A rehabilitation clinic treats people whose legs are paralysed but whose arms and trunk are strong. Today two helpers must lift them to their feet. The clinic wants air-powered long leg braces, worn as a pair, that raise the wearer from a chair, lower them again, and let them stand and take short steps between parallel bars.

Standing must not depend on air. If a hose comes off halfway up, the wearer must not drop freely. The feet must neither cross nor drag. The wearer slides over from a wheelchair with the braces on and must be able to use the toilet in them.

Each pair is made to measure. The first wearer's ankle axis is 75 mm above the floor and the knee axis 394 mm above that. The wasted thighs are 100 mm wide, the calves 90 mm, and the feet 250 mm long.

The maker is a small orthotic workshop. It cannot pay for moulds, and one orthotist fits and assembles each pair by hand. This is a premium product: fit and safety come before price, but worn parts must be cheap to replace. Use is indoors.

| Need | Target or limit |
|---|---|
| Volume | 20 pairs a year |
| Wearer | 75 kg |
| Straightening torque, each knee | 70 N·m rated, 120 N·m peak |
| Knee speed when rising | 40° a second |
| Chair seat | 500 mm high |
| Knee travel | straight to at least 90° of bend |
| Thigh swing in a step | at least 15° each way |
| Mass of the pair | at most 8.5 kg |
| Width when worn | passes between bars 600 mm apart |
| Duty | 20 rises a day |
| Air, from the clinic's control cart | 0.5 MPa, one 8 mm hose a leg |
| "Safe to give air" signal to the cart | one 5 V, 1 mA input a leg |

**Design reasoning**

**What rising asks of the knee**

I start at the chair, because that is the hardest moment. About 66 kg of the wearer lies above the knees. With the trunk leaning forward, that weight acts some 0.2 m behind them, so each knee needs 66 × 9.81 × 0.2 / 2 = 65 N·m. The brief's 70 N·m fits that, and its 120 N·m peak covers an uneven rise. At 40° a second, 70 N·m is 49 W.

A geared motor could do this, but I would expect it to weigh over a kilogram a knee. It would also have to sit outside the leg: the two hoops' inner nuts, described below, are only 27 mm apart. An air cylinder in front of the leg fails on geometry. At 85° of bend, a straight line between my two anchors passes about 130 mm behind the knee axis, so a cylinder there would run through the thigh and pull the wrong way.

A braided air muscle can bend round the knee. I put two side by side down the front of each leg, 48 mm apart, which adds nothing to the width. Each is a 13 × 16 mm latex tube in a polyester braid laid at 23°. Its pull is p·π/4·(16/sin 23°)²·(3cos²θ − 1), which gives about 1,010 N at 0.5 MPa and full length. At 85° of bend the braid has opened to 27° and gives 900 N, or about 860 N after stretching the latex.

**Keeping the muscles off the knee**

A hoop on the shank holds the muscles forward. Its cross bar stands 106 mm ahead of the shank's line and 33 mm above the knee axis. The lever is then about 66 mm at 85°, so two muscles give 2 × 860 × 0.066 = 114 N·m. At 70° I estimate 740 N and 84 mm, or 124 N·m. On the straight knee the muscles are so short that I expect only 130 N each, or 32 N·m.

The cross bar is a 12 mm steel roller on an 8 mm rod, so the muscles roll over it and don't rub. They turn through about 84° there at the chair, which loads it with 2 × 1,720 × sin 42° = 2.3 kN. Most of that runs along the hoop arms. The inner arm also steps 21.5 mm sideways, so its 1.0 kN bends the 5 mm plate with up to 350 MPa, plus 140 MPa in its plane. That is the yield of 7075 plate. The arms are therefore 42CrMo4, bent soft and then hardened to 38 HRC.

The thin roller flattens the latex tubes. A 6 × 3 mm polyurethane tube runs inside each muscle past that point, with cross holes, so the lower half still fills. The squeezed latex will wear at 20 rises a day, so the tubes are bought by the metre and treated as wearing parts. If one splits halfway up, that knee loses half its lift, so their life must be tested and a change set well within it.

**Frame**

Two uprights beside each thigh and two beside each shank, in 5 mm 7075, carry the muscles' pull. Between hoop and ankle the muscles' 1,720 N acts about 90 mm ahead of them, and the inner bar takes 55% of that, or 85 N·m. An 18 mm bar would see 320 MPa at a rivet hole; at 25 mm it is 165 MPa, a third of yield. The bars narrow to 20 mm at the knee and 18 mm at the ankle, where each step can bring 45 N·m, or 170 MPa. Fatigue at the holes and the twist where the inner bar steps must still be worked out.

The legs need bands in front and soft support behind. The muscles hang from a 4 mm 7075 band riveted to both thigh uprights, with a draped ABS shell over it. Leather pads on hook-and-loop straps carry the back of the leg. Clear width is 115 mm at the thigh and 104.5 mm at the calf, less 3 mm of foam a side.

**Standing without air**

Shut valves leak, so they can't hold a standing wearer. A spring bail behind the knee would lock it, but a knock against the chair opens it. I use a drop ring on each of the four hinges. The shank bar's head has a nose that lies inside the thigh's steel fork when the knee is straight, and the ring slides down over both. The fork's V-shaped floor stops the knee at straight and at 105°. A ball plunger holds a lifted ring. If the wearer lets the rings down while seated, they ride on the noses and fall by themselves as the knees come straight.

The hinge pins are 8 mm in bronze bushes. The outer hinge takes 56% of the muscles' 1,720 N, or about 1.0 kN: 24 MPa on 8 × 5 mm.

**Feet that neither cross nor drag**

A pelvic belt with outside hip joints would guide the legs, but it lies under a wearer sliding between seats and must be undone for the toilet. I join the thighs with one hinge between them instead. Each arm swings 20° either way, to a hardened pin. Wide bronze flanges take the spreading load, with 0.1 mm of end play an arm. But it lies well below the wearer's own hips: at 15° each way, every 100 mm of that offset shifts them 2 × 100 × sin 15° = 52 mm apart, fore and aft, unless the pelvis turns. That would rub numb skin, so a higher or sliding hinge must be worked out before release.

At the ankle, a threaded stop in front sets the forward lean at 12°. With the whole weight on one foot, 120 mm ahead of the ankle, each of its two stops takes 750 × 120 / 2 / 14.5 = 3.1 kN. A stainless stirrup carries that into a tongue reaching 145 mm forward under the foot. The tongue's 72 × 3 mm root then sees 750 × 110 / (72 × 3² / 6) = 760 MPa, twice what soft 420 steel bears, so the model must specify it hardened and its fatigue be worked out. A plain 10 mm ankle body would leave only 1 mm of steel beside the stops' M8 threads, so a 13 mm collar round each thread makes it 2.5 mm, or about 1.5 mm toward the upright. Behind, two springs lift the toes with 2 × 53 × 0.0145 = 1.5 N·m and allow 20° of toe drop.

**Air and signal**

Air enters at the top through a push-in tee, and a short tube links the two muscles. Each port fitting contains a hose-break valve with a 1.4 mm orifice. It sits behind every push-in joint, so a lost tube traps the air in the muscles. A pressure sensor under each heel gives the cart its signal: no air unless both heels are loaded. Its wires run up the outside of the brace in a webbing sleeve.

**Making and fitting twenty pairs**

Nothing has a mould. Bars and bands are laser cut and bent to the wearer. The foot shells are printed in nylon powder. Forks, ankle bodies and the hip's yoke, arms and blocks are milled, and mainly the parts shaped to leg and foot change from wearer to wearer.

Each foot is built first, then the ankle bodies, shank and thigh. The forks slide over the shank heads and are pinned. The muscles are swaged, pulled to 1,800 N as proof, drawn into their sleeve and pinned on. One screw from behind frees each leg from the hip unit. To change a muscle, the orthotist opens the cuffs, pulls off the air tubes and takes out two pins.

**Check against the brief**

Two changes I ask for, an earlier stop in the forks and a higher cross bar on the hoop, aren't in the model that follows yet. They hold up its release, as do the torque question and the other changes named here.

- **Torque:** 70 N·m is met from about 18° of bend upwards and missed nearer straight, where it falls to 32 N·m. The 120 N·m peak is reached only between just over 50° and about 75°; at the chair it is 114 N·m. All of this is calculated and must be tested. Will the clinic let the wearer's arms make up the rest? 70 N·m on the straight knee takes muscles with 70 / 32 = 2.2 times the pull, and a stronger hoop, frame and muscle ends: at the chair the hoop's inner arm would see 2.2 × (350 + 140) = 1,080 MPa, about its yield.
- **Wearer's weight, speed and duty:** to be tested.
- **Lowering:** not shown. The hose-break valves shut at 0.3 bar across them, so how fast the cart may vent must be worked out and tested.
- **Seat:** 500 mm suits about 85° of bend, to be tested with the wearer. Deeper than that, the taut muscles touch the wearer's knee, which has no guard. On this seat a deeper bend lifts the heels and stops the air; a lower seat isn't guarded against, and there the muscles can press on the knee until the forks stop it at 105°. The forks must stop the knee just past 90° instead, and the hoop's cross bar must stand a little higher, so that taut muscles clear the knee down to there; how high, and what it costs in torque near straight, must be worked out.
- **Knee travel:** met, 0 to 105°, or to just past 90° with the earlier stop, but unpowered past 85°.
- **Thigh swing:** the hinge gives 20° each way, but the wearer's own swing waits on its new place.
- **Mass:** I allowed 6.5 kg, and my sum of the pieces is about 7.37 kg. That is within 8.5 kg, to be confirmed on the scales.
- **Width:** met, about 460 mm over the sensor leads.
- **Leg sizes:** widths and length met, with 109 mm between foam at the thigh and 98 mm at the calf, and a footbed about 258 mm long. A sound leg of a 75 kg person would need wider spacing. The joints stand at the brief's heights, but the sole lifts the foot 17 mm: I must ask whether those were taken barefoot, as the joints then have to rise too.
- **Lost hose:** to be tested. Near straight the pressure is low, so the air only cushions the wearer down towards the seat.
- **Standing without air:** the rings lock the straight knees without it; their strength is to be tested with the wearer, who balances on the bars. Weights must stand in for the wearer first, here with all 75 kg behind one knee, and for the lost hose too.
- **Feet crossing or dragging, transfers and toilet:** to be tested with the wearer.
- **Hose size and signal:** met: each tee takes one 8 mm hose, and each heel sensor is one 5 V, 1 mA circuit.
- **Price, and hours for 20 pairs a year:** not costed.

Two weak spots remain. The slack muscles bow out some 240 mm ahead of the knee, and the hinges have no seals: an elastic tie and seals must be added. The ankle bodies' front threads keep the wearer from pitching forward, so they must first pass a test well above 3.1 kN.

design.py (build123d, millimetres) builds the pieces and their assembly, and ends with product, the parts list, where each made piece names the folder of its shop programs. Its other words: bodies: what moves as one, the first standing still; joins: how the copies of a body hold; joints: a tree, each at 0 in the pose drawn; stops: copies that meet at the end of a range; followers: pushed along until they touch; springs: their two ends; cables: drawn only; order: each copy with the way it comes from, and how far; show: about six seconds of the product at work; slings: cloth or cord fast to two bodies; carries: the load of its use; yearly: how many are made in a year; spec: the ratings, loads, sizes and flows of such a product; drives: what moves each axis; balances: it walks, flies, swims or balances; tolerances: datums, sizes and fits that matter, by piece. Part 1 of 4:

FILE: design.py
"""Pair of long leg braces with pneumatic muscles at the knees and a medial hip joint.

x is the wearer's left, y the rear, z up. Sizes are those of the left leg; the right leg is its mirror image.
On a link, v runs to the rear and w up along the uprights.
"""
import math
from bisect import bisect
from collections import namedtuple
from functools import cache

from build123d import *


# Axes
ANKLE_Z, KNEE_Z = 75, 460
SHANK_LEAN, THIGH_LEAN = 12, 8
KNEE_POSE = SHANK_LEAN + THIGH_LEAN
SHANK_LENGTH = (KNEE_Z - ANKLE_Z) / math.cos(math.radians(SHANK_LEAN))
KNEE_Y = -SHANK_LENGTH * math.sin(math.radians(SHANK_LEAN))
HIP_Y, HIP_Z = -42, 628
HIP_SWING, KNEE_BEND, TOE_DROP = 20, 105, 20  # the knee's bend counts from straight
FOOT_X, ANKLE_HALF = 107, 50
KNEE_X = {"inner": 23.5, "outer": 164}
ANKLE_X = {"inner": FOOT_X - ANKLE_HALF, "outer": FOOT_X + ANKLE_HALF}
OUT = {"inner": -1, "outer": 1}
THIGH_X, THIGH_HALF = 96, 60

# Uprights
BAR_W, BAR_T, BAR_CORNER, THIGH_BEND, SHANK_BEND = 18, 5, 4, 43, 48
TANG_W = 20  # at the knee
THIGH_WIDE, SHANK_WIDE, SHANK_FLARE = 26, 25, (60, 110)  # wide where the muscles bend the bars and their steps twist them
THIGH_JOG = {"inner": (59, 100), "outer": (64, 106)}
THIGH_TOP = {"inner": 206, "outer": 264}
SHANK_JOG, KNEE_JOG = {"inner": (170, 226), "outer": (116, 174)}, (292, 374)
SHANK_SEAT_X = {"inner": 54.5, "outer": KNEE_X["outer"]}

# Pivots of knees and ankles
HINGE_T, SLOT_PLAY, RUN_PLAY = 10, 0.4, 0.08
PIVOT_D, PIVOT_HEAD_D, PIVOT_HEAD_T = 8, 14, 1.5
PIVOT_FLATS, LEAD = 11, 0.5  # the sleeve is held by its flats while its screw is tightened; lead-in of slots and seats
SHAFT_BORE = 8.05  # of the bushes that run on ground h6 shafting
BUSH_D, BUSH_PRESS, BUSH_CHAMFER = 10, 0.04, 0.3
PIN_PRESS, PIN_SLIP = 0.02, 0.03  # reamed under and over for hardened dowel pins, ISO 8734 m6
DRIVE_SLOT_W, DRIVE_SLOT_DEEP, PIN_TAP, PIN_DRILL = 1, 0.8, 11.5, 14

# Knee hinge, measured up from its pivot
FORK_W, FORK_TOP, FORK_CHAMFER = 26, 59, 1.3
FORK_POCKET, FORK_SCREWS = 33, (44, 54)
POCKET_PLAY, POCKET_R = 0.1, 3.2
# The slot's floor is a V. The nose's smooth back beds on its front slope when the knee is straight, and the upright's edge on its rear slope at full bend
STRAIGHT_STOP, BENT_STOP = (45, 13.4), (90 - KNEE_BEND, TANG_W / 2)  # each slope, and its distance from the pivot
NOSE_BED, NOSE_FRONT = (8, 20), 20  # the length of the slope that the nose bears on, and the top of its front
RING_H, RING_WALL, RING_PLAY, RING_R, RING_CORNER = 16, 2.4, 0.1, 1.6, 3
RING_LOW = PIVOT_HEAD_D / 2
RING_LIFT = FORK_SCREWS[0] - 3.8 - RING_LOW - RING_H  # up to the rim of the M4 button head
RING_RIDE = 12.45  # a ring that is let down rides this high on the nose, and falls over it when the knee is straight
PLUNGER_W, PLUNGER_L, PLUNGER_BALL, PLUNGER_STROKE, DETENT_D = 28, 9, 2.5, 0.8, 2
GROOVE_R, GROOVE_DEEP, GROOVE_END = 5, 0.9, 8.2  # the ball runs free in a groove of the ring up to 14 mm of lift

# Ankle joint, measured up from its pivot
ANKLE_OUTLINE = [(9, -12), (19.5, -2), (20, 40)]
ANKLE_TOP, ANKLE_SCREWS, ANKLE_CORNER = ANKLE_OUTLINE[-1][1], (22, 33), 3
CREASE_W, CREASE_R, CREASE_DEEP = 13, 5, 0.5  # a cove across the outer face, between the head and the channels
ANKLE_SLOT_TOP, ANKLE_POCKET = 10.5, 14
CHANNEL_V, CHANNEL_D, CHANNEL_THREAD, CHANNEL_TAP = 14.5, 6.8, 8, 18
CHANNEL_COLLAR = (13, 12)  # the steel round each thread: across, and down from the top; it ends above the ankle pad
STOP_STEM = (5, 14)  # the front stop's slotted stem: across, and high above the body
STOP_D, STOP_L, STOP_THREAD, STOP_CHAMFER, STOP_EDGE = 6.6, 38, 10, 0.7, 0.2
# Each rear channel holds a spring on a pin, which meets the set screw at full toe drop; screwed in by the pin's stroke, that locks the ankle
SPRING_SCREW_L, SPRING_PIN_L, SPRING_PIN_HEAD, SPRING_PIN_STEM, SPRING_PIN_NOSE = 8, 34, 7, 3.8, 2
SPRING_WIRE, SPRING_D, SPRING_COILS, SPRING_FREE = 1.2, 6.5, 17, 38  # 53 to 92 N: the two lift a foot with 1.5 N m
SPRING_STROKE = SPRING_PIN_NOSE + ((CHANNEL_V - STOP_D / 2 + SPRING_PIN_NOSE) * math.sin(math.radians(TOE_DROP)) - SPRING_PIN_NOSE) / math.cos(math.radians(TOE_DROP))
SPRING_SEAT = SPRING_PIN_HEAD - SPRING_STROKE
SPRING_L = SPRING_PIN_L - SPRING_SEAT
ANKLE_PAD = (32, 40, 6)  # wide, high, thick
ANKLE_PAD_W = 11

# Bands round the front of the leg: from w, to w, front, corner radius
BAND_T, BAND_TAIL, BAND_CORNER, LINER_T = 3, 9, 5, 4
THIGH_BAND, THIGH_BAND_RIVETS = (108, 142, 65, 48), (118, 134)
THIGH_BAND_LUG, TAB_V = 26, 18
CALF_BAND, CALF_BAND_RIVETS = (256, 288, 56, 40), (263, 281)
CALF_X = (SHANK_SEAT_X["inner"] + SHANK_SEAT_X["outer"]) / 2
ANKLE_BAND, ANKLE_BAND_RIVETS = (84, 114, 50, 32), (59, 91, 107)
ANKLE_BAND_FOOT = 50  # a leg runs down each upright, to take the muscles' twist
ANKLE_LINER_T, ANKLE_LINER_TOP = 6, 124
BAR_LINER_T, SCREW_RELIEF, KEY_HOLE = 3, 10, 4  # foam on the leg side of the uprights; the liners' holes round screw heads, and for a key
SHANK_LINER_TOP = KNEE_JOG[1] + 2  # the foam covers each shank upright from its lower step to the knee's fork
EDGING_WALL, EDGING_DEEP = 2, 4  # rounds the thigh band's lower edge, which the muscles lie on in a deep bend

# Thigh shell: its outline as (length round from the front's middle, w, corner radius)
SHELL_T, SHELL_FRONT, SHELL_R, SHELL_REAR = 4, 66, 45, 11
ANCHOR_BAND_T, ANCHOR_BAND_INSET = 4, 2
SHELL_OUTLINE = [(-124, 145, 8), (-88, 145, 30), (-28, 230, 40), (10, 238, 60), (73, 231, 20), (101, 192, 20), (102, 145, 8), (124, 145, 8),
                 (124, 272, 15), (96, 299, 25), (-36, 301, 35), (-82, 218, 30), (-124, 206, 10)]
SHELL_LINER_HALF = 100
SHELL_LINER_OUTLINE = [(-SHELL_LINER_HALF, 145, 4), (-88, 145, 10), *SHELL_OUTLINE[2:5], (SHELL_LINER_HALF, 195, 5), (SHELL_LINER_HALF, 298, 15), SHELL_OUTLINE[-3], (-82, 218, 20), (-SHELL_LINER_HALF, 213, 4)]
WINDOW_PLAY, WINDOW_R = 1.5, 1  # the upper anchor stands on the metal band, through a window of the shell
SHELL_RIVETS, ANCHOR_RIVETS = (205, 250), {"inner": (156, 176, 196), "outer": (174, 232)}  # the band's own rivets grip metal only
RIVET_D, RIVET_HOLE, RIVET_HEAD, RIVET_HEAD_H, RIVET_TAIL, RIVET_TAIL_H = 5, 5.1, 11, 1.4, 8, 1
RIVET_SINK, M4_SINK = 7.5, 9  # a flush rivet is upset into a countersink
SINKS = {"sink": (RIVET_SINK, 1), "screw": (M4_SINK, -1)}  # countersinks in bent sheet: across, and on which of its faces

# Straps of hook-and-loop webbing, and pads
WEB_T, WEB_GAP, STRAP_W, TAPE_W, STRAP_SWEEP = 1.5, 0.1, 30, 25, 30
LOOP_WIRE, LOOP_SPAN, LOOP_PLAY, CHAFE_REACH, CHAFE_TAIL, FOLD_NECK = 3, 10, 1, 15, 12, 5
FOLD_R = (LOOP_WIRE + WEB_GAP + WEB_T) / 2
STRAP_BACK, STRAP_R, STRAP_LAP = 52, 41, 25
THIGH_STRAPS = {"upper": (-28, 280, 190), "lower": (0, 156, 156)}  # v and w of the outer rivet, w of the inner screw
# The thigh straps lift the wearer, with up to 255 N an end. Each inner end is folded double and box-stitched, and swivels on a post that is screwed tight to the metal band
POST_V, POST_D, POST_HEAD_D, POST_HEAD_T, POST_FLATS, POST_PLAY = -18, 10, 18, 1.5, 16, 0.2
END_FOLD, END_LAP = 20, 25  # from the post to the fold, and to the tip of the upper ply
TWO_PLY = 2 * WEB_T + WEB_GAP
POST_L = SHELL_T + TWO_PLY
PAD_T = 3
THIGH_PAD = (126, 276, 14, 36, 65, 14)  # from w, to w, half flat, radius, angle, wing
CALF_PAD, CALF_PAD_X, CALF_PAD_BACK, TAPE_R, TAPE_HALF = (160, 336, 11, 25, 60, 10), 110, 30, 27, 14
# White straps: w at the uprights, the inner turn's x and radius, the inner tip's x and v
CALF_STRAPS = {"upper": (302.5, (51, 17.5), (38, 76)), "lower": (190, (53, 14.5), (42, 62))}
LONG_TAIL, OUTER_TAIL, TAPE_SAG, TAPE_RISE = 125, 62, 8, {"inner": 3, "outer": 15}
TAPE_INSIDE_X, TAPE_SEAT_X = 154, {"upper": SHANK_SEAT_X["outer"] + 1.5 * BAR_T, "lower": SHANK_SEAT_X["outer"] + BAR_T / 2}  # the outer turn, from beside the leg to the hoop arm or the upright

# Knee hoop
HOOP_TIP, HOOP_ROOT_W, HOOP_FOOT_W, HOOP_ARM_W, HOOP_STUD = (-106, 427), 319, 238, 15, 11.5
HOOP_ROOT_R, ROLLER_D = 50, 12  # the arm's inside corner is where the muscles bend it most
ROLLER_BORE, ROLLER_SEAT, ROLLER_PLAY, HOOP_ROD_D, HOOP_HOLE = 9, 9, 0.3, 8, 6.1  # the cross bar rolls with the muscles, on a bush at each end
FLANGE_T, ROLLER_BUSH_L = 1, 8
HOOP_X, HOOP_JOG, HOOP_BEND = {"inner": 28, "outer": 162}, {"inner": (290, 348), "outer": (345, 420)}, 43

HEEL_Y, TOE_Y, SHOE_HALF = 60, -210, 50
SHOE_PLAN = [(0, HEEL_Y), (29, 50), (43, 24), (46, -10), (47, -60), (SHOE_HALF, -125), (42, -170), (21, -201), (-4, TOE_Y), (-29, -199), (-45, -169), (-SHOE_HALF, -128),
             (-47, -80), (-45, -35), (-45, 0), (-42, 26), (-28, 50)]
SOLE_T, FOOTBED_Z, INSOLE_T, SHOE_WALL = 4, 14, 3, 4
SHOE_SECTIONS = [(SOLE_T, 4, 12, 3), (FOOTBED_Z, 1, 4, 0), (40, 0, 0, 0), (80, 3, 5, 0)]
TOE_BREAK, TOE_R, TOE_SPRING = -150, 200, 8
SHOE_RIM = {"outer": [(24, 72, 10), (8, 56, 10), (-42, 56, 20), (-72, 33, 20), (-110, 57, 18), (-168, 18, 20)],
            "inner": [(24, 72, 10), (8, 56, 10), (-60, 58, 60), (-125, 60, 30), (-176, 19, 20)]}
TOE_RIM_Z = 24
STIRRUP_T, STIRRUP_W, STIRRUP_R, STIRRUP_HEAD_R, STIRRUP_EAR, STIRRUP_NECK = 3, 20, 4.5, 9, 18, 17
STIRRUP_HEEL, STIRRUP_RIVETS, STIRRUP_BASE = (31, 20, 41), [(-1, 38), (20, 30)], 24  # its heel wing: y, from z, to z; the rear of its base
SHOE_LAND = ANKLE_HALF - STIRRUP_T / 2
TONGUE_ROOT, TONGUE_TIP, TONGUE_REACH = 72, 28, 145  # the stirrup's tongue runs past the ball of the foot, and carries the ankle stops' moment
SOLE_RIVETS, RECESS_PLAY, RIVET_WELL = [(-22, 10), (22, 10), (0, -65), (0, -125)], 0.4, (12, 1.5)  # rivets lie sunk inside the shoe
WELT_Z, WELT_W, WELT_DEEP = 13, 1.5, 1  # the seam between sole and upper
WEDGE_SEAM = [(-112, 12), (-98, 22), (70, 35)]  # a second seam rises from it along the midsole's wedge: y and z of its lower edge
INSIDE_LAND, BALL_LAND, BOSS_D = 40, 44, 16
HEEL_CENTRE_Y, HEEL_LAND, HEEL_RIVET_Z, HEEL_RIVET_TURN = 14, 44, 57, 12  # the heel rivets stand square to the wall
# They end flush in a half-round plastic counter, and a leather liner without holes covers it
COUNTER_R, COUNTER_H, COUNTER_TAIL, COUNTER_T, HEEL_LINER_T = 37.5, 16, 4, 2, 1.5
SENSOR_Y, SENSOR_D, SENSOR_T, SENSOR_SINK = 15, 25, 2, 1.5  # feels the heel's load through the insole
WIRE_D, WIRE_EXIT_X, WIRE_EXIT_Y, WIRE_BEND, WIRE_WAY, WIRE_Z = 1.2, 46, -16, 10, (3.5, 3), FOOTBED_Z - 0.7  # its wires run in a groove, and out through the outer wall
WIRE_SLACK = (72, -26, 64)  # between shoe and side line they bow out to here, which leaves slack at full toe drop
# Foot straps: y and z of the rivet, slope, reach, x of the fold, the free tip's x, reach and lift
FOOT_STRAPS = {"ankle": ((-34, 40), 48, 100, -20, (68, 8, 0)), "toe": ((-109, 39), 14, 92, -8, (54, 18, 16))}
FOOT_LOOPS, FOOT_STRAP_R = {"ankle": ((-42, 42), 55), "toe": ((-116, 42), 62)}, 32

# Muscles
MUSCLE_X, MUSCLE_PITCH = 102, 48
# The slack bows: angle and run at the top and at the bottom, two corners (y, z), and the four radii. The muscles lie along the front of their sleeve
BOWS = {"sleeve": ((37, 150), (28, 134), [(-310, 464), (-305, 304)], (760, 280, 170, 330)),
        "muscle": ((39, 155), (26, 106), [(-316, 465), (-309, 291)], (580, 270, 160, 110))}
BLADDER_ID, BLADDER_OD, BRAID_OD, BRAID_ANGLE = 13, 16, 17.6, 23
# A thick-walled core tube is glued into each blind cap, and reaches 45 mm past the roller. Where the bladder is pinched, the air goes through the tube and its vents
CORE_OD, CORE_ID, CORE_L, CORE_SEAT, CORE_HOLE, VENT_D, VENT_PITCH, VENTS = 6, 3, 370, 10, 6.1, 2, 20, 3
CAP_D, CAP_FLATS, CAP_NECK, SPIGOT_L, BARB_D, BARB_PITCH, BARBS = 27, 16, 3, 28, 13.5, 6, 2  # the bladder is squeezed 13% on the spigot and 30% on its barbs
# Past the bladder's end the braid lies on the cap itself, and the ferrule is swaged down over it into two grooves: that holds some 3 kN
LOCK_D, LOCK_DEEP, LOCK_PITCH, LOCK_LAND, LOCKS, BRAID_SWAGED = 15.6, 0.8, 6, 1.5, 2, 0.5
LOCK_END, SWAGE_D = CAP_NECK + LOCKS * LOCK_PITCH, LOCK_D + 2 * BRAID_SWAGED
LIP_D, LIP_L = SWAGE_D - 2 * LOCK_DEEP, 1.5  # the same dies close the ferrule's lip behind the cap's collar
AIR_CAP_L, AIR_CAP_PIN, AIR_BORE = 25, (6.5, 8), 3
BLIND_CAP_L, BLIND_CAP_PIN = 20, (0, 11)
PORT_D, PORT_PITCH, PORT_DRILL, PORT_TAP, PORT_DEEP = 9.73, 0.907, 8.8, 8, 10  # G1/8
FERRULE_ID, FERRULE_OD, FERRULE_L, FERRULE_MOUTH, SWAGE_L = 18, 21, 30, 0.5, 26  # as cut; its mouth is left unswaged
ANCHOR_REACH, ANCHOR_R, ANCHOR_TAP, ANCHOR_DRILL = {"upper": 25, "lower": 21}, 7, 11.5, 13
ANCHOR_BASE, ANCHOR_SCREW, ANCHOR_HEEL = {"upper": 42, "lower": 28}, {"upper": 12, "lower": 7}, {"upper": 12, "lower": 7}
ANCHOR_NECK, ANCHOR_COVE = 6, 6.5  # the upper anchor is necked, so that the ferrules swing 55 degrees under it
ANCHOR_W, ANCHOR_GRIP = MUSCLE_PITCH - CAP_FLATS, MUSCLE_PITCH + CAP_FLATS
ANCHOR_PIN_L = ANCHOR_GRIP + 0.4  # its screws seat on its ends, so the caps swing
UPPER_ANCHOR_W, LOWER_ANCHOR_W = 267, sum(ANKLE_BAND[:2]) / 2
SLEEVE_X, SLEEVE_R, SLEEVE_T, SLEEVE_VALLEY, SLEEVE_FOLD, SLEEVE_SEAM = 17.5, 18, 0.8, 2.5, 1.2, 1.5  # all along as wide as over the caps
SLEEVE_ENDS = {"front": (765, -80), "back": (722, -98)}  # top z and rearmost y
# The sleeve's widened ends are cuffs of their own: the front of the strip under the anchor, and each cheek's corners (ahead of the pin, above it, radius)
CUFF_FRONT, CUFF_R = -9, 2.5
CUFF_CHEEKS = {"upper": [(-20.5, 31, 2), (-3, 31, 4), (27, -18, 1)], "lower": [(-20.5, 30, 6), (24, 45, 4), (34, 25, 4), (-6, -11, 0)]}

# Air fittings for 8 mm tube
TUBE_OD, TUBE_ID, TUBE_SHOWN = 8, 5, 21
FITTING_D, FITTING_H, FITTING_HEX, FITTING_DEEP, COLLAR_D, COLLAR_H = 14, 18.5, 14, 16, 12, 2.5
UNION_ARM, UNION_DEEP, COLLAR_DEEP = 20, 15.7, 4  # the tube goes in 18.2 from the collar's face
# Each port fitting is a hose-break valve, behind every push-in joint. Its poppet has an orifice, and shuts on a rush of air out of the muscle
FITTING_THREAD, POPPET_D, POPPET_L, POPPET_STROKE, POPPET_Z, ORIFICE_D, OUTLET_D = 6, 5, 4, 1.5, -5, 1.4, 1.4
UNION_Z = AIR_CAP_L + FITTING_H + 2 * COLLAR_H + TUBE_SHOWN + UNION_ARM

# Side lines: sleeves of tubular webbing round the heel sensors' wires. From the ankle up: x, y, z, and the way that the sleeve is wide
LINE_W, LINE_END_W, LINE_T, LINE_STEPS, TAB_W, TAB_L = 20, 14, 8, 48, 16, 38
LINE_WALL = 1
FORE = (0, 1, 0)
LINE_ANKLE, LINE_THIGH = (x + WEB_T + LINE_T / 2 for x in (ANKLE_X["outer"], THIGH_X + THIGH_HALF + BAR_T / 2 + BAND_T))  # where it lies on its tabs
LINE_LOW = [(LINE_ANKLE, -40, 88, FORE), (LINE_ANKLE, -40, 112, FORE), (LINE_ANKLE, -38, 140, FORE), (LINE_ANKLE, -37, 160, FORE), (LINE_ANKLE, -37, 178, FORE), (173, -38, 215, FORE), (179, -43, 265, FORE),
            (181, -52, 325, FORE), (180, -63, 385, FORE), (180, -70, 455, FORE), (177, -71, 510, FORE), (LINE_THIGH, -70, 552, FORE), (LINE_THIGH, -70, 568, FORE), (LINE_THIGH, -70, 584, FORE)]
LINE_TOP = {"Left": [(176, -81, 610, FORE), (185, -87, 640, FORE), (179, -76, 670, FORE), (174, -62, 687, FORE), (177, -56, 698, FORE), (184, -54, 704, FORE), (192, -52, 709, FORE)],
            "Right": [(177, -72, 604, (0.3, 1, 0)), (201, -76, 640, (0.7, 1, -0.3)), (223, -82, 677, (1, 0.4, -0.6)), (229, -94, 699, (0.8, -0.2, -0.6)), (215, -110, 709, (0.2, -0.3, -1)),
                      (180, -120, 710, (0, 0, -1)), (140, -125, 703, (0, 0, -1)), (100, -126, 700, (0, 0, -1)), (62, -120, 704, (0, 0, -1))]}
LINE_TUBE, LINE_TUBE_ID, LINE_SOCKET = (4, 10), 2.8, 6
PLUG_W, PLUG_T, PLUG_L, PLUG_NECK = 10, 6, 20, 7
PLUG_PITCH, PLUG_CONTACT, PLUG_KEY = 2.5, 1.4, (2, 1, 8)

# Hip unit
YOKE_HALF, YOKE_FIN, YOKE_SLOT, YOKE_TOP, YOKE_LOW, YOKE_ROOF = 16.5, 4, 9.1, 19, 17, 4.5
AXLE_L, AXLE_HOLE = 2 * YOKE_HALF + 0.6, 7.97  # pressed into the yoke; its screws seat on its ends, clear of the cheeks
YOKE_LONG, YOKE_CROWN, YOKE_CORNER = 29, 21, 5
ARM_T, ARM_R, ARM_L, ARM_CRANK, ARM_BEND = 7, 13, 62, 4, (19, 43)
ARM_HEAD_D, ARM_HEAD_H, ARM_HEAD_R = 13, 3.5, 2
ARM_X = (YOKE_FIN + YOKE_SLOT - ARM_T) / 2
HIP_BUSH_D, HIP_BUSH_L, HIP_FLANGE = 12, 3.4, 25  # a bush from each side of the arm; their flanges take the leg's sideways moment
HIP_FACES, HIP_FACE_R = 0.02, (HIP_BUSH_D + HIP_FLANGE) / 4  # the faces of slots, arms and flanges are held this close, so that each arm keeps its end play
HIP_STOP_D, HIP_STOP_L, HIP_STOP_DROP, HIP_SEAT, HIP_SEAT_OPEN = 6, 30, 10, 1.8, 42  # each stop pin beds in a seat of the arm
HIP_SEAT_X = ARM_R + HIP_STOP_D / 2 - HIP_SEAT
HIP_STOP_Y = (HIP_SEAT_X + HIP_STOP_DROP * math.sin(math.radians(HIP_SWING))) / math.cos(math.radians(HIP_SWING))
HIP_SEAT_DROP = HIP_STOP_Y * math.sin(math.radians(HIP_SWING)) + HIP_STOP_DROP * math.cos(math.radians(HIP_SWING))
TENON, TENON_L, TENON_PLAY, TENON_WALL = (12, 24, 3.5), 13, 0.06, 10  # each arm plugs into its block, and one screw from behind frees that leg
BLOCK_FRONT, BLOCK_W, BLOCK_CORNER = -11, (92, 131), 7
BLOCK_T = THIGH_X - THIGH_HALF - BAR_T / 2 - BAND_T - YOKE_HALF
BLOCK_SCREWS, BLOCK_BORE, BLOCK_SINK = (113.5, 124.5), 9.5, 10
BLOCK_DOWELS, DOWEL_D, DOWEL_L, BLOCK_EAR = (103, 135), 5, 14, 140.5  # two dowels take the hip's moment into the upright
EAR_T = DOWEL_L - BAR_T - BAND_T

CLEAR, EDGE = {4: 4.5, 5: 5.5, 6: 6.6}, 0.3  # clearance holes, and the chamfer of turned edges
SIDES = {"Left": 1, "Right": -1}

# Frames of the links
SHANK = Pos(0, 0, ANKLE_Z) * Rot(SHANK_LEAN, 0, 0)
THIGH = Pos(0, KNEE_Y, KNEE_Z) * Rot(-THIGH_LEAN, 0, 0)
FOOT = Pos(FOOT_X, 0, 0)
HIP = Pos(0, HIP_Y, HIP_Z)
BOSS = (THIGH.inverse() * HIP * Pos(0, 0, -ARM_L)).position
UPPER_ANCHOR = THIGH * Pos(MUSCLE_X, SHELL_T - SHELL_FRONT - ANCHOR_REACH["upper"], UPPER_ANCHOR_W)
LOWER_ANCHOR = SHANK * Pos(MUSCLE_X, -ANKLE_BAND[2] - ANCHOR_REACH["lower"], LOWER_ANCHOR_W)
ON_BASE = (Align.CENTER, Align.CENTER, Align.MIN)
HANGING = (Align.CENTER, Align.CENTER, Align.MAX)


def bow_ends(kind):
    """The shoulders of the air cap and the blind cap, as that bow would turn them on their pins."""
    (top, _), (low, _), *_ = BOWS[kind]
    return (Pos(UPPER_ANCHOR.position) * Rot(-top, 0, 0) * Pos(0, -AIR_CAP_PIN[0], -AIR_CAP_PIN[1]), Pos(LOWER_ANCHOR.position) * Rot(-90 - low, 0, 0) * Pos(0, 0, -BLIND_CAP_PIN[1]))


AIR_END, BLIND_END = bow_ends("muscle")


def beside(link, x, v=0, w=0, out=1):
    """A place on a link's side: its z points along out * x, its y up the link."""
    return link * Location(Plane((x, v, w), x_dir=(0, out, 0), z_dir=(out, 0, 0)))


def across(place):
    """The same place on the right leg, for a piece that is mirrored about its own YZ plane."""
    p = Plane(place)
    return Location(Plane((-p.origin.X, p.origin.Y, p.origin.Z), x_dir=(p.x_dir.X, -p.x_dir.Y, -p.x_dir.Z), z_dir=(-p.z_dir.X, p.z_dir.Y, p.z_dir.Z)))


def both(*places):
    """The places on the left leg, then those on the right."""
    return [*places, *map(across, places)]


def rounded(corners):
    """A face inside corners (x, y, radius)."""
    with BuildSketch() as sketch:
        Polygon(*[c[:2] for c in corners], align=None)
        for x, y, radius in corners:
            if radius:
                fillet(sketch.vertices().sort_by_distance((x, y, 0))[0], radius)
    return sketch.sketch


# ---- Pieces that are cut flat and then bent ----
# A course is the middle of the sheet, seen along its bends: (x, y, 0) at each end, and (x, y, radius) for the centre of each bend, + to the left.
# The outline and the holes (s, z, diameter, finish) lie in the flat, s along the course.
Blank = namedtuple("Blank", "course thickness outline holes plane", defaults=((), Plane.XY))
Stretch = namedtuple("Stretch", "start end point heading radius")


def stretches(course):
    """The straights and bends of a course, in turn."""
    out, s = [], 0
    for (ax, ay, ar), (bx, by, br) in zip(course, course[1:]):
        heading = math.atan2(by - ay, bx - ax) - math.asin((br - ar) / math.hypot(bx - ax, by - ay))
        left = Vector(-math.sin(heading), math.cos(heading))
        a, b = Vector(ax, ay) - left * ar, Vector(bx, by) - left * br
        if out:
            turn = (heading - out[-1].heading) * math.copysign(1, ar) % math.tau
            out.append(Stretch(s, s := s + turn * abs(ar), last, out[-1].heading, ar))
        out.append(Stretch(s, s := s + (b - a).length, a, heading, 0))
        last = b
    return out


def spot(course, s):
    """The sheet's plane at s: x along the course, y along the bends."""
    run = stretches(course)
    start, _, point, heading, radius = next((r for r in run if s <= r.end), run[-1])
    if radius:
        point += Vector(-math.sin(heading), math.cos(heading)) * radius
        heading += (s - start) / radius
        point -= Vector(-math.sin(heading), math.cos(heading)) * radius
    else:
        point += Vector(math.cos(heading), math.sin(heading)) * (s - start)
    return Plane(point, x_dir=(math.cos(heading), math.sin(heading), 0), z_dir=(math.sin(heading), -math.cos(heading), 0))


def length(course):
    return stretches(course)[-1].end


def fold(blank):
    """The blank, bent along its course."""
    course, t, flat = blank.course, blank.thickness, blank.outline.face()
    flat = flat if flat.normal_at().Z > 0 else -flat
    run, parts = stretches(course), []

    def section(s, extra):
        edge = flat.intersect(Edge.make_line((s, -1000), (s, 1000))).edges()[0].bounding_box()
        return [(edge.min.Y, -t / 2 - extra), (edge.max.Y, -t / 2 - extra), (edge.max.Y, t / 2 + extra), (edge.min.Y, t / 2 + extra)]

    def wire(s, corners):
        return Wire.make_polygon([spot(course, s).from_local_coords((0, *c)) for c in corners])

    for r in run:
        plane = spot(course, r.start + 1e-9)
        if not r.radius:
            low, high = r.start - 50 * (r is run[0]), r.end + 50 * (r is run[-1])
            for face in flat.intersect(Face(Wire.make_polygon([(low, -1000), (high, -1000), (high, 1000), (low, 1000)]))).faces():
                parts.append(Solid.extrude(face.moved(plane.location * Pos(-r.start, 0, -t / 2)), plane.z_dir * t))
            continue
        turn = math.degrees((r.end - r.start) / r.radius)
        axis = Axis(plane.origin - plane.z_dir * r.radius, (0, 0, math.copysign(1, turn)))
        count = max(6, round(abs(turn) / 12), round((r.end - r.start) / 3))
        rows = [(s, section(s, 0.5)) for s in (r.start + (r.end - r.start) * k / count for k in range(count + 1))]
        lows, highs = [c[0][0] for _, c in rows], [c[1][0] for _, c in rows]
        if max(lows) - min(lows) + max(highs) - min(highs) < 1e-4:
            parts.append(Solid.revolve(Face(wire(r.start, section(r.start, 0))), abs(turn), axis))
        else:
            low, high = min(lows) - 5, max(highs) + 5
            wall = Solid.revolve(Face(wire(r.start, [(low, -t / 2), (high, -t / 2), (high, t / 2), (low, t / 2)])), abs(turn), axis)
            parts += wall.intersect(Solid.make_loft([wire(*row) for row in rows])).solids()
    return (parts[0].fuse(*parts[1:], tol=1e-4).clean() if parts[1:] else parts[0]).moved(blank.plane.location)


def formed(blank, hand=1):
    """A bent blank with its holes; hand -1 is its mirror image."""
    bent = fold(blank)
    with BuildPart() as piece:
        add(bent)
        for s, z, d, *finish in blank.holes:
            with Locations(blank.plane.location * spot(blank.course, s).location * Pos(0, z)):
                Cylinder(d / 2, blank.thickness + (0.8 if d > 2 * RIVET_D else 0.15), mode=Mode.SUBTRACT)
                for wide, face in (SINKS[kind] for kind in finish if kind in SINKS):
                    with Locations(Rot(90 - 90 * face, 0, 0) * Pos(0, 0, blank.thickness / 2 + EDGE)):
                        Cone(d / 2, wide / 2 + EDGE, (wide - d) / 2 + EDGE, align=HANGING, mode=Mode.SUBTRACT)
        if hand < 0:
            mirror(about=Plane.YZ, mode=Mode.REPLACE)
    return piece.part


def strip(start, end, low, high, radius):
    return rounded([(start, low, radius), (end, low, radius), (end, high, radius), (start, high, radius)])


def ribbon(points, width):
    """A strap with round tips about a middle line."""
    with BuildSketch() as sketch:
        with BuildLine():
            FilletPolyline(points, radius=STRAP_SWEEP) if points[2:] else Line(points)
            offset(amount=width / 2)
        make_face()
    return sketch.sketch


def jog(x0, x1, span, ends, radii):
    """The course (w, x) of a bar that steps sideways from x0 to x1 over a span."""
    way = math.copysign(1, x1 - x0)
    return [(ends[0], x0, 0), (span[0], x0 + way * radii[0], way * radii[0]), (span[1], x1 - way * radii[1], -way * radii[1]), (ends[1], x1, 0)]


def bow(half, front, radius, tails=(BAND_TAIL, BAND_TAIL), inward=0):
    """The course (x, v) of a band round the front of the leg, from the inner upright to the outer."""
    x, v = half - radius, radius - front
    return [(inward - half, tails[0], 0), (-x, v, radius - inward), (x, v, radius - inward), (half - inward, tails[1], 0)]


# ---- Uprights and hoop ----
def bar_outline(marks):
    """A bar from its marks (s, width, corner radius)."""
    return rounded([(s, wide / 2, r) for s, wide, r in marks] + [(s, -wide / 2, r) for s, wide, r in marks[::-1]])


def thigh_upright_blank(bar):
    top, start = THIGH_TOP[bar], FORK_POCKET
    course = jog(KNEE_X[bar] - OUT[bar] * BAR_T / 2, THIGH_X + OUT[bar] * THIGH_HALF, THIGH_JOG[bar], (start, top), (THIGH_BEND, THIGH_BEND))
    end, bend = length(course), stretches(course)[1]
    outline = bar_outline([(0, TANG_W, BAR_CORNER), (bend.start, TANG_W, 0), (bend.end, THIGH_WIDE, 0), (end, THIGH_WIDE, 2 * BAR_CORNER)])
    holes = [(w - start, 0, 4, "tap") for w in FORK_SCREWS] + [(end - top + w, 0, RIVET_HOLE) for w in ANCHOR_RIVETS[bar]]
    if bar == "inner":
        holes += [(end - top + w, 0, 5, "tap") for w in BLOCK_SCREWS] + [(end - top + w, 0, DOWEL_D + PIN_SLIP, "ream") for w in BLOCK_DOWELS]
    else:
        holes += [(end - top + w, 0, RIVET_HOLE) for w in (*THIGH_BAND_RIVETS, THIGH_STRAPS["lower"][1], *SHELL_RIVETS)]
    return Blank(course, BAR_T, outline, holes, Plane.YZ)


def make_thigh_upright(bar):
    return formed(thigh_upright_blank(bar))


def on_slope(slope, along):
    """The point (v, w) on a slope of the fork's floor, that far forward of its nearest to the pivot."""
    return tuple(Vector(-along, slope[1]).rotate(Axis.Z, -slope[0]))[:2]


def knee_tongue():
    """The head of a shank upright, in its (w, v) about the pivot."""
    r, (heel, tip) = FORK_W / 2, (on_slope(STRAIGHT_STOP, along)[::-1] for along in NOSE_BED)
    turn = math.degrees(math.atan2(heel[1], heel[0]) + math.acos(r / math.hypot(*heel)))
    with BuildSketch() as tongue:
        with BuildLine():
            head = CenterArc((0, 0), r, turn, 270 - turn)
            Polyline(head @ 1, (NOSE_FRONT, -r), tip, heel, head @ 0)
        make_face()
        fillet(tongue.vertices().sort_by(Axis.X)[-2:], 1.5)
    return tongue.sketch


def shank_upright_blank(bar):
    """Its head is the knee's tongue; the nose above the pivot lies within the fork when the knee is straight."""
    start, radii, tongue = ANKLE_POCKET, (SHANK_BEND, SHANK_BEND), knee_tongue()
    course = jog(ANKLE_X[bar] - OUT[bar] * BAR_T / 2, SHANK_SEAT_X[bar], SHANK_JOG[bar], (start, SHANK_LENGTH), radii)
    seat = length(course) - SHANK_LENGTH
    if bar == "inner":
        course = course[:-1] + jog(SHANK_SEAT_X[bar], KNEE_X[bar], KNEE_JOG, (start, SHANK_LENGTH), radii)[1:]
    knee = length(course)
    neck = knee - SHANK_LENGTH + KNEE_JOG[1]
    flares = [*(w - start for w in SHANK_FLARE), stretches(course)[-2].start if bar == "inner" else neck - SHANK_WIDE, neck]
    shaft = bar_outline([(0, BAR_W, BAR_CORNER), *((s, wide, 0) for s, wide in zip(flares, (BAR_W, SHANK_WIDE, SHANK_WIDE, TANG_W))), (knee, TANG_W, 0)])
    with BuildSketch() as outline:
        add(shaft)
        with Locations((knee, 0)):
            add(tongue)
    holes = [(w - start, 0, 4, "tap") for w in ANKLE_SCREWS] + [(w - start, 0, RIVET_HOLE) for w in ANKLE_BAND_RIVETS]
    holes += [(seat + w, 0, RIVET_HOLE) for w in (HOOP_FOOT_W, *CALF_BAND_RIVETS)] + [(knee, 0, BUSH_D, "ream")]
    holes += [(seat + strap[0], 0, RIVET_HOLE, "sink") for strap in CALF_STRAPS.values() if bar == "outer"]
    return Blank(course, BAR_T, outline.sketch, holes, Plane.YZ)


def make_shank_upright(bar, hand=1):
    return formed(shank_upright_blank(bar), hand)


def hoop_arm_blank(bar):
    """Its foot is riveted along the upright, on the side away from the leg."""
    start = HOOP_FOOT_W - BAR_W / 2
    course = jog(SHANK_SEAT_X[bar] + OUT[bar] * BAR_T, HOOP_X[bar], HOOP_JOG[bar], (start, HOOP_TIP[1]), (HOOP_BEND, HOOP_BEND))
    root, tip = Vector(HOOP_ROOT_W - start, 0), Vector(length(course), HOOP_TIP[0])
    slope = (tip - root).normalized()
    side, mitre = Vector(-slope.Y, slope.X) * HOOP_ARM_W / 2, BAR_W / 2 * math.tan(-math.atan2(slope.Y, slope.X) / 2)
    arm = rounded([(0, -BAR_W / 2, 8), (root.X - mitre, -BAR_W / 2, HOOP_ROOT_R), (*tuple(tip - side)[:2], 0), (*tuple(tip + side)[:2], 0), (root.X + mitre, BAR_W / 2, 25), (0, BAR_W / 2, 8)])
    with BuildSketch() as outline:
        add(arm)
        with Locations(tip):
            Circle(HOOP_ARM_W / 2)
    holes = [(w - start, 0, RIVET_HOLE) for w in (HOOP_FOOT_W, *CALF_BAND_RIVETS)] + [(tip.X, tip.Y, HOOP_HOLE)]
    holes += [(CALF_STRAPS["upper"][0] - start, 0, RIVET_HOLE)] if bar == "outer" else []
    return Blank(course, BAR_T, outline.sketch, holes, Plane.YZ)


def make_hoop_arm(bar, hand=1):
    return formed(hoop_arm_blank(bar), hand)


def turned(profile):
    """A piece revolved about z from its half section (r, z)."""
    with BuildPart() as piece:
        with BuildSketch(Plane.XZ):
            Polygon(*profile, align=None)
        revolve(axis=Axis.Z)
    return piece.part


HOOP_ROD_HALF = (HOOP_X["outer"] - HOOP_X["inner"] - BAR_T) / 2
HOOP_ROD_END = [(HOOP_ROD_D / 2, HOOP_ROD_HALF - EDGE), (HOOP_ROD_D / 2 - 0.1, HOOP_ROD_HALF), (3, HOOP_ROD_HALF), (3, HOOP_ROD_HALF + HOOP_STUD - 0.7), (2.3, HOOP_ROD_HALF + HOOP_STUD), (0, HOOP_ROD_HALF + HOOP_STUD)]
ROLLER_HALF = HOOP_ROD_HALF - FLANGE_T - ROLLER_PLAY / 2
ROLLER_END = [(BUSH_D / 2 + EDGE, ROLLER_HALF), (BUSH_D / 2, ROLLER_HALF - EDGE), (BUSH_D / 2, ROLLER_HALF - ROLLER_SEAT), (ROLLER_BORE / 2, ROLLER_HALF - ROLLER_SEAT - 1)]


def make_hoop_rod():
    return turned([(r, -z) for r, z in HOOP_ROD_END[::-1]] + HOOP_ROD_END)


def make_hoop_roller():
    end = [(ROLLER_D / 2, ROLLER_HALF), *ROLLER_END]
    return turned(end + [(r, -z) for r, z in end[::-1]])


# ---- Bands and thigh shell ----
BAND_BOWS = {"thigh": (THIGH_HALF + (BAR_T + BAND_T) / 2, THIGH_BAND), "calf": (SHANK_SEAT_X["outer"] - CALF_X + BAR_T + (BAR_T + BAND_T) / 2, CALF_BAND),
             "ankle": (ANKLE_HALF - BAR_T - BAND_T / 2, ANKLE_BAND)}


def band_blank(band):
    half, (low, high, front, radius) = BAND_BOWS[band]
    lug = THIGH_BAND_LUG if band == "thigh" else BAND_TAIL
    course = bow(half, front - BAND_T / 2, radius, (BAND_TAIL, lug))
    end = length(course)
    if band == "thigh":
        holes = [(BAND_TAIL, w, CLEAR[5]) for w in BLOCK_SCREWS] + [(BAND_TAIL, BLOCK_DOWELS[1], DOWEL_D + 0.2), (end - lug + TAB_V, THIGH_BAND_RIVETS[0], RIVET_HOLE)]
        holes += [(end - lug, w, RIVET_HOLE, "sink") for w in THIGH_BAND_RIVETS]
    else:
        rows, *finish = (CALF_BAND_RIVETS, "sink") if band == "calf" else (ANKLE_BAND_RIVETS,)
        holes = [(s, w, RIVET_HOLE, *finish) for s in (BAND_TAIL, end - lug) for w in rows]
    if band != "ankle":
        return Blank(course, BAND_T, strip(0, end, low, high, BAND_CORNER), holes)
    return Blank(course, BAND_T, ankle_band_outline(end, high), holes + lower_anchor_holes(end, CLEAR[5]))


def ankle_band_outline(end, high):
    leg = [(0, high), (0, ANKLE_BAND_FOOT), (BAR_W, ANKLE_BAND_FOOT), (BAR_W, ANKLE_BAND[0])]
    return rounded([(s, w, BAND_CORNER) for s, w in leg] + [(end - s, w, BAND_CORNER) for s, w in leg[::-1]])


def lower_anchor_holes(end, d):
    return [(end / 2 + MUSCLE_X - FOOT_X, LOWER_ANCHOR_W + way * ANCHOR_SCREW["lower"], d) for way in (-1, 1)]


def make_band(band, hand=1):
    return formed(band_blank(band), hand)


def band_front(band, inward=0):
    """The course of a band between its uprights."""
    half, (_, _, front, radius) = BAND_BOWS[band]
    return bow(half, front - BAND_T / 2, radius, [radius - front + BAND_T / 2 + 1] * 2, inward)


def band_liner_blank(band):
    half, (low, high, front, radius) = BAND_BOWS[band]
    if band == "ankle":
        course = bow(half, front - BAND_T / 2, radius, inward=(BAND_T + ANKLE_LINER_T) / 2)
        return Blank(course, ANKLE_LINER_T, ankle_band_outline(length(course), ANKLE_LINER_TOP), lower_anchor_holes(length(course), SCREW_RELIEF))
    course = band_front(band, (BAND_T + LINER_T) / 2)
    return Blank(course, LINER_T, strip(0, length(course), low + (EDGING_DEEP if band == "thigh" else 0), high, 0))


def make_band_liner(band, hand=1):
    return formed(band_liner_blank(band), hand)


def bar_liner_blank(bar):  # on a thigh upright
    low, high = THIGH_JOG[bar][1], THIGH_TOP[bar]
    return Blank([(low, BAR_LINER_T / 2, 0), (high, BAR_LINER_T / 2, 0)], BAR_LINER_T, strip(0, high - low, -THIGH_WIDE / 2, THIGH_WIDE / 2, BAND_CORNER), (), Plane.YZ)


def make_bar_liner(bar):
    return formed(bar_liner_blank(bar))


def shank_liner_blank(bar):  # the inner one follows its upright's step
    ends, middle, off = (SHANK_JOG[bar][1], SHANK_LINER_TOP), BAR_LINER_T / 2, (BAR_T + BAR_LINER_T) / 2
    course = [(w, middle, 0) for w in ends]
    if bar == "inner":
        course = jog(middle, middle + KNEE_X[bar] - SHANK_SEAT_X[bar], KNEE_JOG, ends, (SHANK_BEND + off, SHANK_BEND - off))
    end = length(course)
    return Blank(course, BAR_LINER_T, bar_outline([(0, SHANK_WIDE, BAND_CORNER), (end - SHANK_WIDE, SHANK_WIDE, 0), (end, TANG_W, 0)]), (), Plane.YZ)


def make_shank_liner(bar):
    return formed(shank_liner_blank(bar))


def make_band_edging():
    course, wide = band_front("thigh"), BAND_T + 2 * EDGING_WALL
    (half, tail, _), (low, _, front, radius) = course[-1], THIGH_BAND
    with BuildPart() as edging:
        with BuildLine(Plane.XY.offset(low)) as path:
            FilletPolyline((half, tail), (half, BAND_T / 2 - front), (-half, BAND_T / 2 - front), (-half, tail), radius=radius)
        with BuildSketch(Plane((half, tail, low), x_dir=(1, 0, 0), z_dir=(0, -1, 0))):
            with Locations((0, 1)):
                SlotOverall(2 * EDGING_DEEP, wide, rotation=90)
            Rectangle(BAND_T, 2 * EDGING_DEEP, align=(Align.CENTER, Align.MIN), mode=Mode.SUBTRACT)
            Rectangle(2 * wide, 2 * EDGING_DEEP, mode=Mode.INTERSECT)
        sweep(path=path.wire())
    return edging.part


SHELL_HALF = THIGH_HALF + BAR_T / 2 + ANCHOR_BAND_T + SHELL_T / 2


def shell_course(inward=0):
    return bow(SHELL_HALF, SHELL_FRONT - SHELL_T / 2, SHELL_R, (SHELL_REAR, SHELL_REAR), inward)


def shell_layer(inward, thickness, inset):
    """A blank that lies inward of the shell's middle surface, and where a length round the shell falls on it."""
    course, shell = shell_course(inward), stretches(shell_course())

    def to_layer(s):
        s += shell[-1].end / 2
        a, b = next((pair for pair in zip(shell, stretches(course)) if s <= pair[0].end), (shell[-1], stretches(course)[-1]))
        return b.start + (s - a.start) * (b.end - b.start) / (a.end - a.start)

    edge = rounded([(to_layer(s), w, r) for s, w, r in SHELL_OUTLINE])
    with BuildSketch() as outline:
        add(edge)
        if inset:
            offset(amount=-inset)
    return Blank(course, thickness, outline.sketch), to_layer


SHELL_SIDE = length(shell_course()) / 2 - SHELL_REAR  # length round from the front's middle to an upright
SHELL_HOLES = [(SHELL_SIDE + v, w, RIVET_HOLE) for v, w, _ in THIGH_STRAPS.values()] + [(SHELL_SIDE, w, RIVET_HOLE) for w in SHELL_RIVETS]
STRAP_HOLES = [(-SHELL_SIDE - POST_V, strap[2]) for strap in THIGH_STRAPS.values()]
ANCHOR_HOLES = [(MUSCLE_X - THIGH_X, UPPER_ANCHOR_W + way * ANCHOR_SCREW["upper"], CLEAR[5]) for way in (-1, 1)]


def thigh_shell_blank():
    blank, to_layer = shell_layer(0, SHELL_T, 0)
    with BuildSketch() as outline:
        add(blank.outline)
        with Locations((to_layer(MUSCLE_X - THIGH_X), UPPER_ANCHOR_W)):
            RectangleRounded(ANCHOR_W + WINDOW_PLAY, ANCHOR_BASE["upper"] + WINDOW_PLAY, WINDOW_R, mode=Mode.SUBTRACT)
    return blank._replace(outline=outline.sketch, holes=[(to_layer(s), w, d) for s, w, d in SHELL_HOLES + [(*at, POST_D + POST_PLAY) for at in STRAP_HOLES]])


def make_thigh_shell(hand=1):
    return formed(thigh_shell_blank(), hand)


def anchor_band_blank():  # carries the muscles' pull to both uprights
    blank, to_layer = shell_layer((SHELL_T + ANCHOR_BAND_T) / 2, ANCHOR_BAND_T, ANCHOR_BAND_INSET)
    own = [(*at, CLEAR[4], "screw") for at in STRAP_HOLES] + [(OUT[bar] * SHELL_SIDE, w, RIVET_HOLE, "sink") for bar in OUT for w in ANCHOR_RIVETS[bar]]
    return blank._replace(holes=[(to_layer(s), *hole) for s, *hole in SHELL_HOLES + ANCHOR_HOLES + own])


def make_anchor_band(hand=1):
    return formed(anchor_band_blank(), hand)


def shell_liner_blank():  # covers the anchor band and its edges from one upright to the other
    blank, to_layer = shell_layer((SHELL_T + LINER_T) / 2 + ANCHOR_BAND_T, LINER_T, 0)
    edge = SHELL_LINER_HALF - SHELL_SIDE
    course, skip = [(x, y if r else edge, r) for x, y, r in blank.course], SHELL_REAR - edge
    outline = rounded([(to_layer(s) - skip, w, r) for s, w, r in SHELL_LINER_OUTLINE])
    holes = [(s, w, SCREW_RELIEF) for s, w, _ in ANCHOR_HOLES] + [(*at, KEY_HOLE) for at in STRAP_HOLES]
    return Blank(course, LINER_T, outline, [(to_layer(s) - skip, w, d) for s, w, d in holes])


def make_shell_liner(hand=1):
    return formed(shell_liner_blank(), hand)


# ---- Straps and pads ----
LOOP_RISE = WEB_T / 2 + FOLD_R


def chafe_blank():
    """Webbing folded round a loop and riveted through both ends. It lies on z = 0, and its loop toward +y."""
    top = 1.5 * WEB_T + WEB_GAP
    course = [(-CHAFE_TAIL, WEB_T / 2, 0), (CHAFE_REACH, LOOP_RISE, FOLD_R), (RIVET_HEAD / 2 + 0.5, top + FOLD_NECK, -FOLD_NECK), (-CHAFE_TAIL, top, 0)]
    end = length(course)
    return Blank(course, WEB_T, strip(0, end, -STRAP_W / 2, STRAP_W / 2, 10), [(s, 0, RIVET_HOLE) for s in (CHAFE_TAIL, end - CHAFE_TAIL)], Plane.YZ)


def make_chafe():
    return formed(chafe_blank())


def make_strap_loop():
    with BuildPart() as loop:
        with BuildSketch(mode=Mode.PRIVATE) as middle:
            RectangleRounded(STRAP_W + 2 * LOOP_PLAY + LOOP_WIRE + 1, LOOP_SPAN, LOOP_WIRE - 0.5)
        with BuildSketch(Plane.YZ):
            with Locations((-LOOP_SPAN / 2, 0)):
                Circle(LOOP_WIRE / 2)
        sweep(path=middle.sketch.wire())
    return loop.part


LOOP_IN_CHAFE = Pos(0, CHAFE_REACH + LOOP_SPAN / 2, LOOP_RISE)

def thigh_chafe_place(strap):
    """On the thigh shell, about its middle."""
    v, w, _ = THIGH_STRAPS[strap]
    return spot(shell_course(), length(shell_course()) - SHELL_REAR + v).location * Pos(0, w, SHELL_T / 2) * Rot(0, 0, -90)


def thigh_strap_blank(strap):
    """From its doubled end on the inner post it passes behind the thigh and through the loop, and sticks back on itself."""
    _, outer_w, inner_w = THIGH_STRAPS[strap]
    half, bar = SHELL_HALF + (SHELL_T + WEB_T) / 2, (thigh_chafe_place(strap) * LOOP_IN_CHAFE * Pos(0, LOOP_SPAN / 2)).position
    x, v, lap = half - STRAP_R, STRAP_BACK - STRAP_R, WEB_T + WEB_GAP
    doubled = [(-half - lap, POST_V + END_LAP, 0), (-half - lap - FOLD_NECK, POST_V - POST_HEAD_D / 2 - 1, -FOLD_NECK), (-half - FOLD_R, POST_V - END_FOLD, FOLD_R)]
    course = [*doubled, (-x, v, -STRAP_R), (x, v, -STRAP_R), (bar.X, bar.Y, FOLD_R), (x, v, STRAP_R + lap), (-STRAP_LAP, STRAP_BACK + lap, 0)]
    run = stretches(course)
    posts, tips, level = (END_LAP, run[3].end + END_FOLD), (STRAP_W / 2, run[-1].end - STRAP_W / 2), (run[9].start - 8, run[9].end + 8)
    middle, slope = [(s, inner_w) for s in tips], (outer_w - inner_w) / (level[0] - posts[1])
    if slope:
        middle = [(tips[0], inner_w + slope * (posts[0] - tips[0])), *((s, inner_w) for s in posts), *((s, outer_w) for s in level), (tips[1], outer_w - slope * (tips[1] - level[1]))]
    return Blank(course, WEB_T, ribbon(middle, STRAP_W), [(s, inner_w, POST_D) for s in posts])


def make_thigh_strap(strap, hand=1):
    return formed(thigh_strap_blank(strap), hand)


POST_SHANK = [(POST_D / 2 - EDGE, -POST_L), (POST_D / 2, EDGE - POST_L), (POST_D / 2, 0), (POST_HEAD_D / 2 - EDGE, 0), (POST_HEAD_D / 2, EDGE)]


def make_strap_post():  # the head's underside is z = 0
    body = turned([(0, -POST_L), *POST_SHANK, (POST_HEAD_D / 2, POST_HEAD_T - LEAD), (POST_HEAD_D / 2 - LEAD, POST_HEAD_T), (0, POST_HEAD_T)])
    with BuildPart() as post:
        add(body)
        Hole(4 / 2)
        Box(POST_FLATS, 2 * POST_HEAD_D, 4 * POST_L, mode=Mode.INTERSECT)
    return post.part


def pad_blank(pad):
    """A leather shield behind the leg, sewn to its two straps."""
    (low, high, flat, radius, angle, wing), back = {"thigh": (THIGH_PAD, STRAP_BACK - WEB_T / 2), "calf": (CALF_PAD, CALF_PAD_BACK)}[pad]
    v, turn = back - PAD_T / 2 - radius, math.radians(angle)
    x, y = flat + radius * math.sin(turn) + wing * math.cos(turn), v + radius * math.cos(turn) - wing * math.sin(turn)
    course = [(-x, y, 0), (-flat, v, -radius), (flat, v, -radius), (x, y, 0)]
    return Blank(course, PAD_T, strip(0, length(course), low, high, 2 * wing))


def make_pad(pad):
    return formed(pad_blank(pad))


def calf_strap_blank(strap, hand=1):
    """From behind the calf pad each end passes round the front of an upright and back."""
    w, (turn_x, radius), (tip_x, tip_v) = CALF_STRAPS[strap]
    v, outer = CALF_PAD_BACK + WEB_T / 2 - TAPE_R, TAPE_SEAT_X[strap] + WEB_T / 2
    wrap = (outer - TAPE_INSIDE_X) / 2
    course = [(tip_x, LONG_TAIL if (strap, hand) == ("upper", 1) else tip_v, 0), (turn_x, -SHANK_WIDE / 2, radius), (CALF_PAD_X - TAPE_HALF, v, -TAPE_R), (CALF_PAD_X + TAPE_HALF, v, -TAPE_R),
              (outer - wrap, -SHANK_WIDE / 2, wrap), (outer, OUTER_TAIL, 0)]
    run = stretches(course)
    rivet = run[7].end + SHANK_WIDE / 2
    middle = [(TAPE_W / 2, w + TAPE_RISE["inner"]), (run[1].start - 6, w), (run[1].end + 6, w), ((run[4].start + run[4].end) / 2, w + TAPE_SAG), (run[7].start - 6, w), (rivet + 3, w),
              (run[-1].end - TAPE_W / 2, w + TAPE_RISE["outer"])]
    return Blank(course, WEB_T, ribbon(middle, TAPE_W), [(rivet, w, RIVET_HOLE)])


def make_calf_strap(strap, hand=1):
    return formed(calf_strap_blank(strap, hand), hand)


def foot_strap_blank(strap):
    """It reaches toward -y."""
    _, _, reach, fold_x, (tip_x, tip_reach, tip_lift) = FOOT_STRAPS[strap]
    x, y = SHOE_LAND + WEB_T / 2 - FOOT_STRAP_R, FOOT_STRAP_R - reach
    course = [(SHOE_LAND + WEB_T / 2, STRAP_W / 2, 0), (x, y, -FOOT_STRAP_R), (fold_x, -reach - FOLD_R, FOLD_R), (x, y, FOOT_STRAP_R + WEB_T + WEB_GAP), (tip_x, -tip_reach, 0)]
    run = stretches(course)
    middle = [(STRAP_W / 2, 0), *([(run[5].start - 8, 0)] if tip_lift else []), (run[-1].end - STRAP_W / 2, tip_lift)]
    return Blank(course, WEB_T, ribbon(middle, STRAP_W), [(STRAP_W / 2, 0, RIVET_HOLE)])


def make_foot_strap(strap, hand=1):
    return formed(foot_strap_blank(strap), hand)


def line_tab_blank():
    """Riveted to the brace at y = 0, and sewn to the side line."""
    course = [(-TAB_W / 2, WEB_T / 2, 0), (TAB_L - TAB_W / 2, WEB_T / 2, 0)]
    return Blank(course, WEB_T, ribbon([(TAB_W / 2, 0), (TAB_L - TAB_W / 2, 0)], TAB_W), [(TAB_W / 2, 0, RIVET_HOLE)], Plane.YZ)


def make_line_tab():
    return formed(line_tab_blank())


# ---- Knee and ankle joints ----
def fork_outline():
    with BuildSketch() as outline:
        with BuildLine():
            Polyline((FORK_W / 2, 0), (FORK_W / 2, FORK_TOP), (-FORK_W / 2, FORK_TOP), (-FORK_W / 2, 0))
            CenterArc((0, 0), FORK_W / 2, 180, 180)
        make_face()
    return outline.sketch


def bar_pocket(wide, start, top):
    """The seat of an upright's end; it runs out at the top."""
    with BuildSketch() as pocket:
        with Locations((0, start)):
            RectangleRounded(wide + POCKET_PLAY, top - start + POCKET_R + 1, POCKET_R, align=(Align.CENTER, Align.MIN))
    return pocket.sketch


def fork_slot(hand):
    """All that lies under the V of the fork's floor."""
    with BuildSketch() as slot:
        for angle, distance in (STRAIGHT_STOP, BENT_STOP):
            with Locations(Rot(0, 0, -hand * angle) * Pos(0, distance)):
                Rectangle(2 * FORK_TOP, FORK_TOP, align=(Align.CENTER, Align.MAX))
    return slot.sketch


def slot_mouth(wide):
    """The section of a slot's lead-in; the slot runs toward +y from y = 0."""
    half = wide / 2
    return rounded([(-half - LEAD, 0, 0), (half + LEAD, 0, 0), (half, LEAD, 0), (-half, LEAD, 0)])


LEG_FACE = Pos(0, 0, -HINGE_T / 2) * Rot(180, 0, 0)


def make_knee_fork(hand=1):
    """z = 0 is its middle plane, +z away from the leg; the rear is at +x for hand 1."""
    wide = BAR_T + SLOT_PLAY
    outline, pocket, slot, mouth = fork_outline(), bar_pocket(TANG_W, FORK_POCKET, FORK_TOP), fork_slot(hand), slot_mouth(wide)
    with BuildPart() as fork:
        extrude(outline, HINGE_T / 2, both=True)
        chamfer(fork.edges().group_by(Axis.Z)[0] + fork.edges().group_by(Axis.Z)[-1], FORK_CHAMFER)
        extrude(slot, wide / 2, both=True, mode=Mode.SUBTRACT)
        with BuildSketch(Plane((-FORK_W / 2, 0, 0), x_dir=(0, 0, 1), z_dir=(0, 1, 0))):
            add(mouth)
        revolve(axis=Axis.Z, revolution_arc=180, mode=Mode.SUBTRACT)
        extrude(pocket, -HINGE_T, mode=Mode.SUBTRACT)
        extrude(Pos(0, 0, EDGE - HINGE_T / 2) * pocket, -EDGE, taper=-45, mode=Mode.SUBTRACT)
        with Locations(LEG_FACE):
            CounterSinkHole(PIVOT_D / 2, PIVOT_D / 2 + EDGE, counter_sink_angle=90)
        with Locations((0, PLUNGER_W)):
            Hole(4 / 2)
        with Locations(*[(0, w) for w in FORK_SCREWS]):
            Hole(CLEAR[4] / 2)
    return fork.part


RING_BORE = (HINGE_T + 2 * RING_PLAY, FORK_W + 2 * RING_PLAY)
RING_DETENT = PLUNGER_W - RING_LIFT - RING_LOW
RING_LEAD = 0.6
GROOVE_X = RING_BORE[0] / 2 + GROOVE_DEEP - GROOVE_R


def make_drop_ring():
    with BuildPart() as ring:
        with BuildSketch():
            RectangleRounded(RING_BORE[0] + 2 * RING_WALL, RING_BORE[1] + 2 * RING_WALL, RING_CORNER)
            RectangleRounded(*RING_BORE, RING_R, mode=Mode.SUBTRACT)
        extrude(amount=RING_H)
        chamfer(ring.edges().group_by(Axis.Z)[0] + ring.edges().group_by(Axis.Z)[-1], RING_LEAD)
        with Locations(Plane.YZ.location * Pos(0, RING_DETENT)):
            Hole(DETENT_D / 2)
        for way in (-1, 1):
            with BuildSketch(Plane.YZ.offset(way * GROOVE_X)):
                with Locations((0, GROOVE_END - GROOVE_R + RING_H)):
                    SlotOverall(2 * RING_H, 2 * GROOVE_R, rotation=90)
                split(bisect_by=Plane.YZ)
            revolve(axis=Axis((way * GROOVE_X, 0, 0), (0, 0, 1)), mode=Mode.SUBTRACT)
    return ring.part
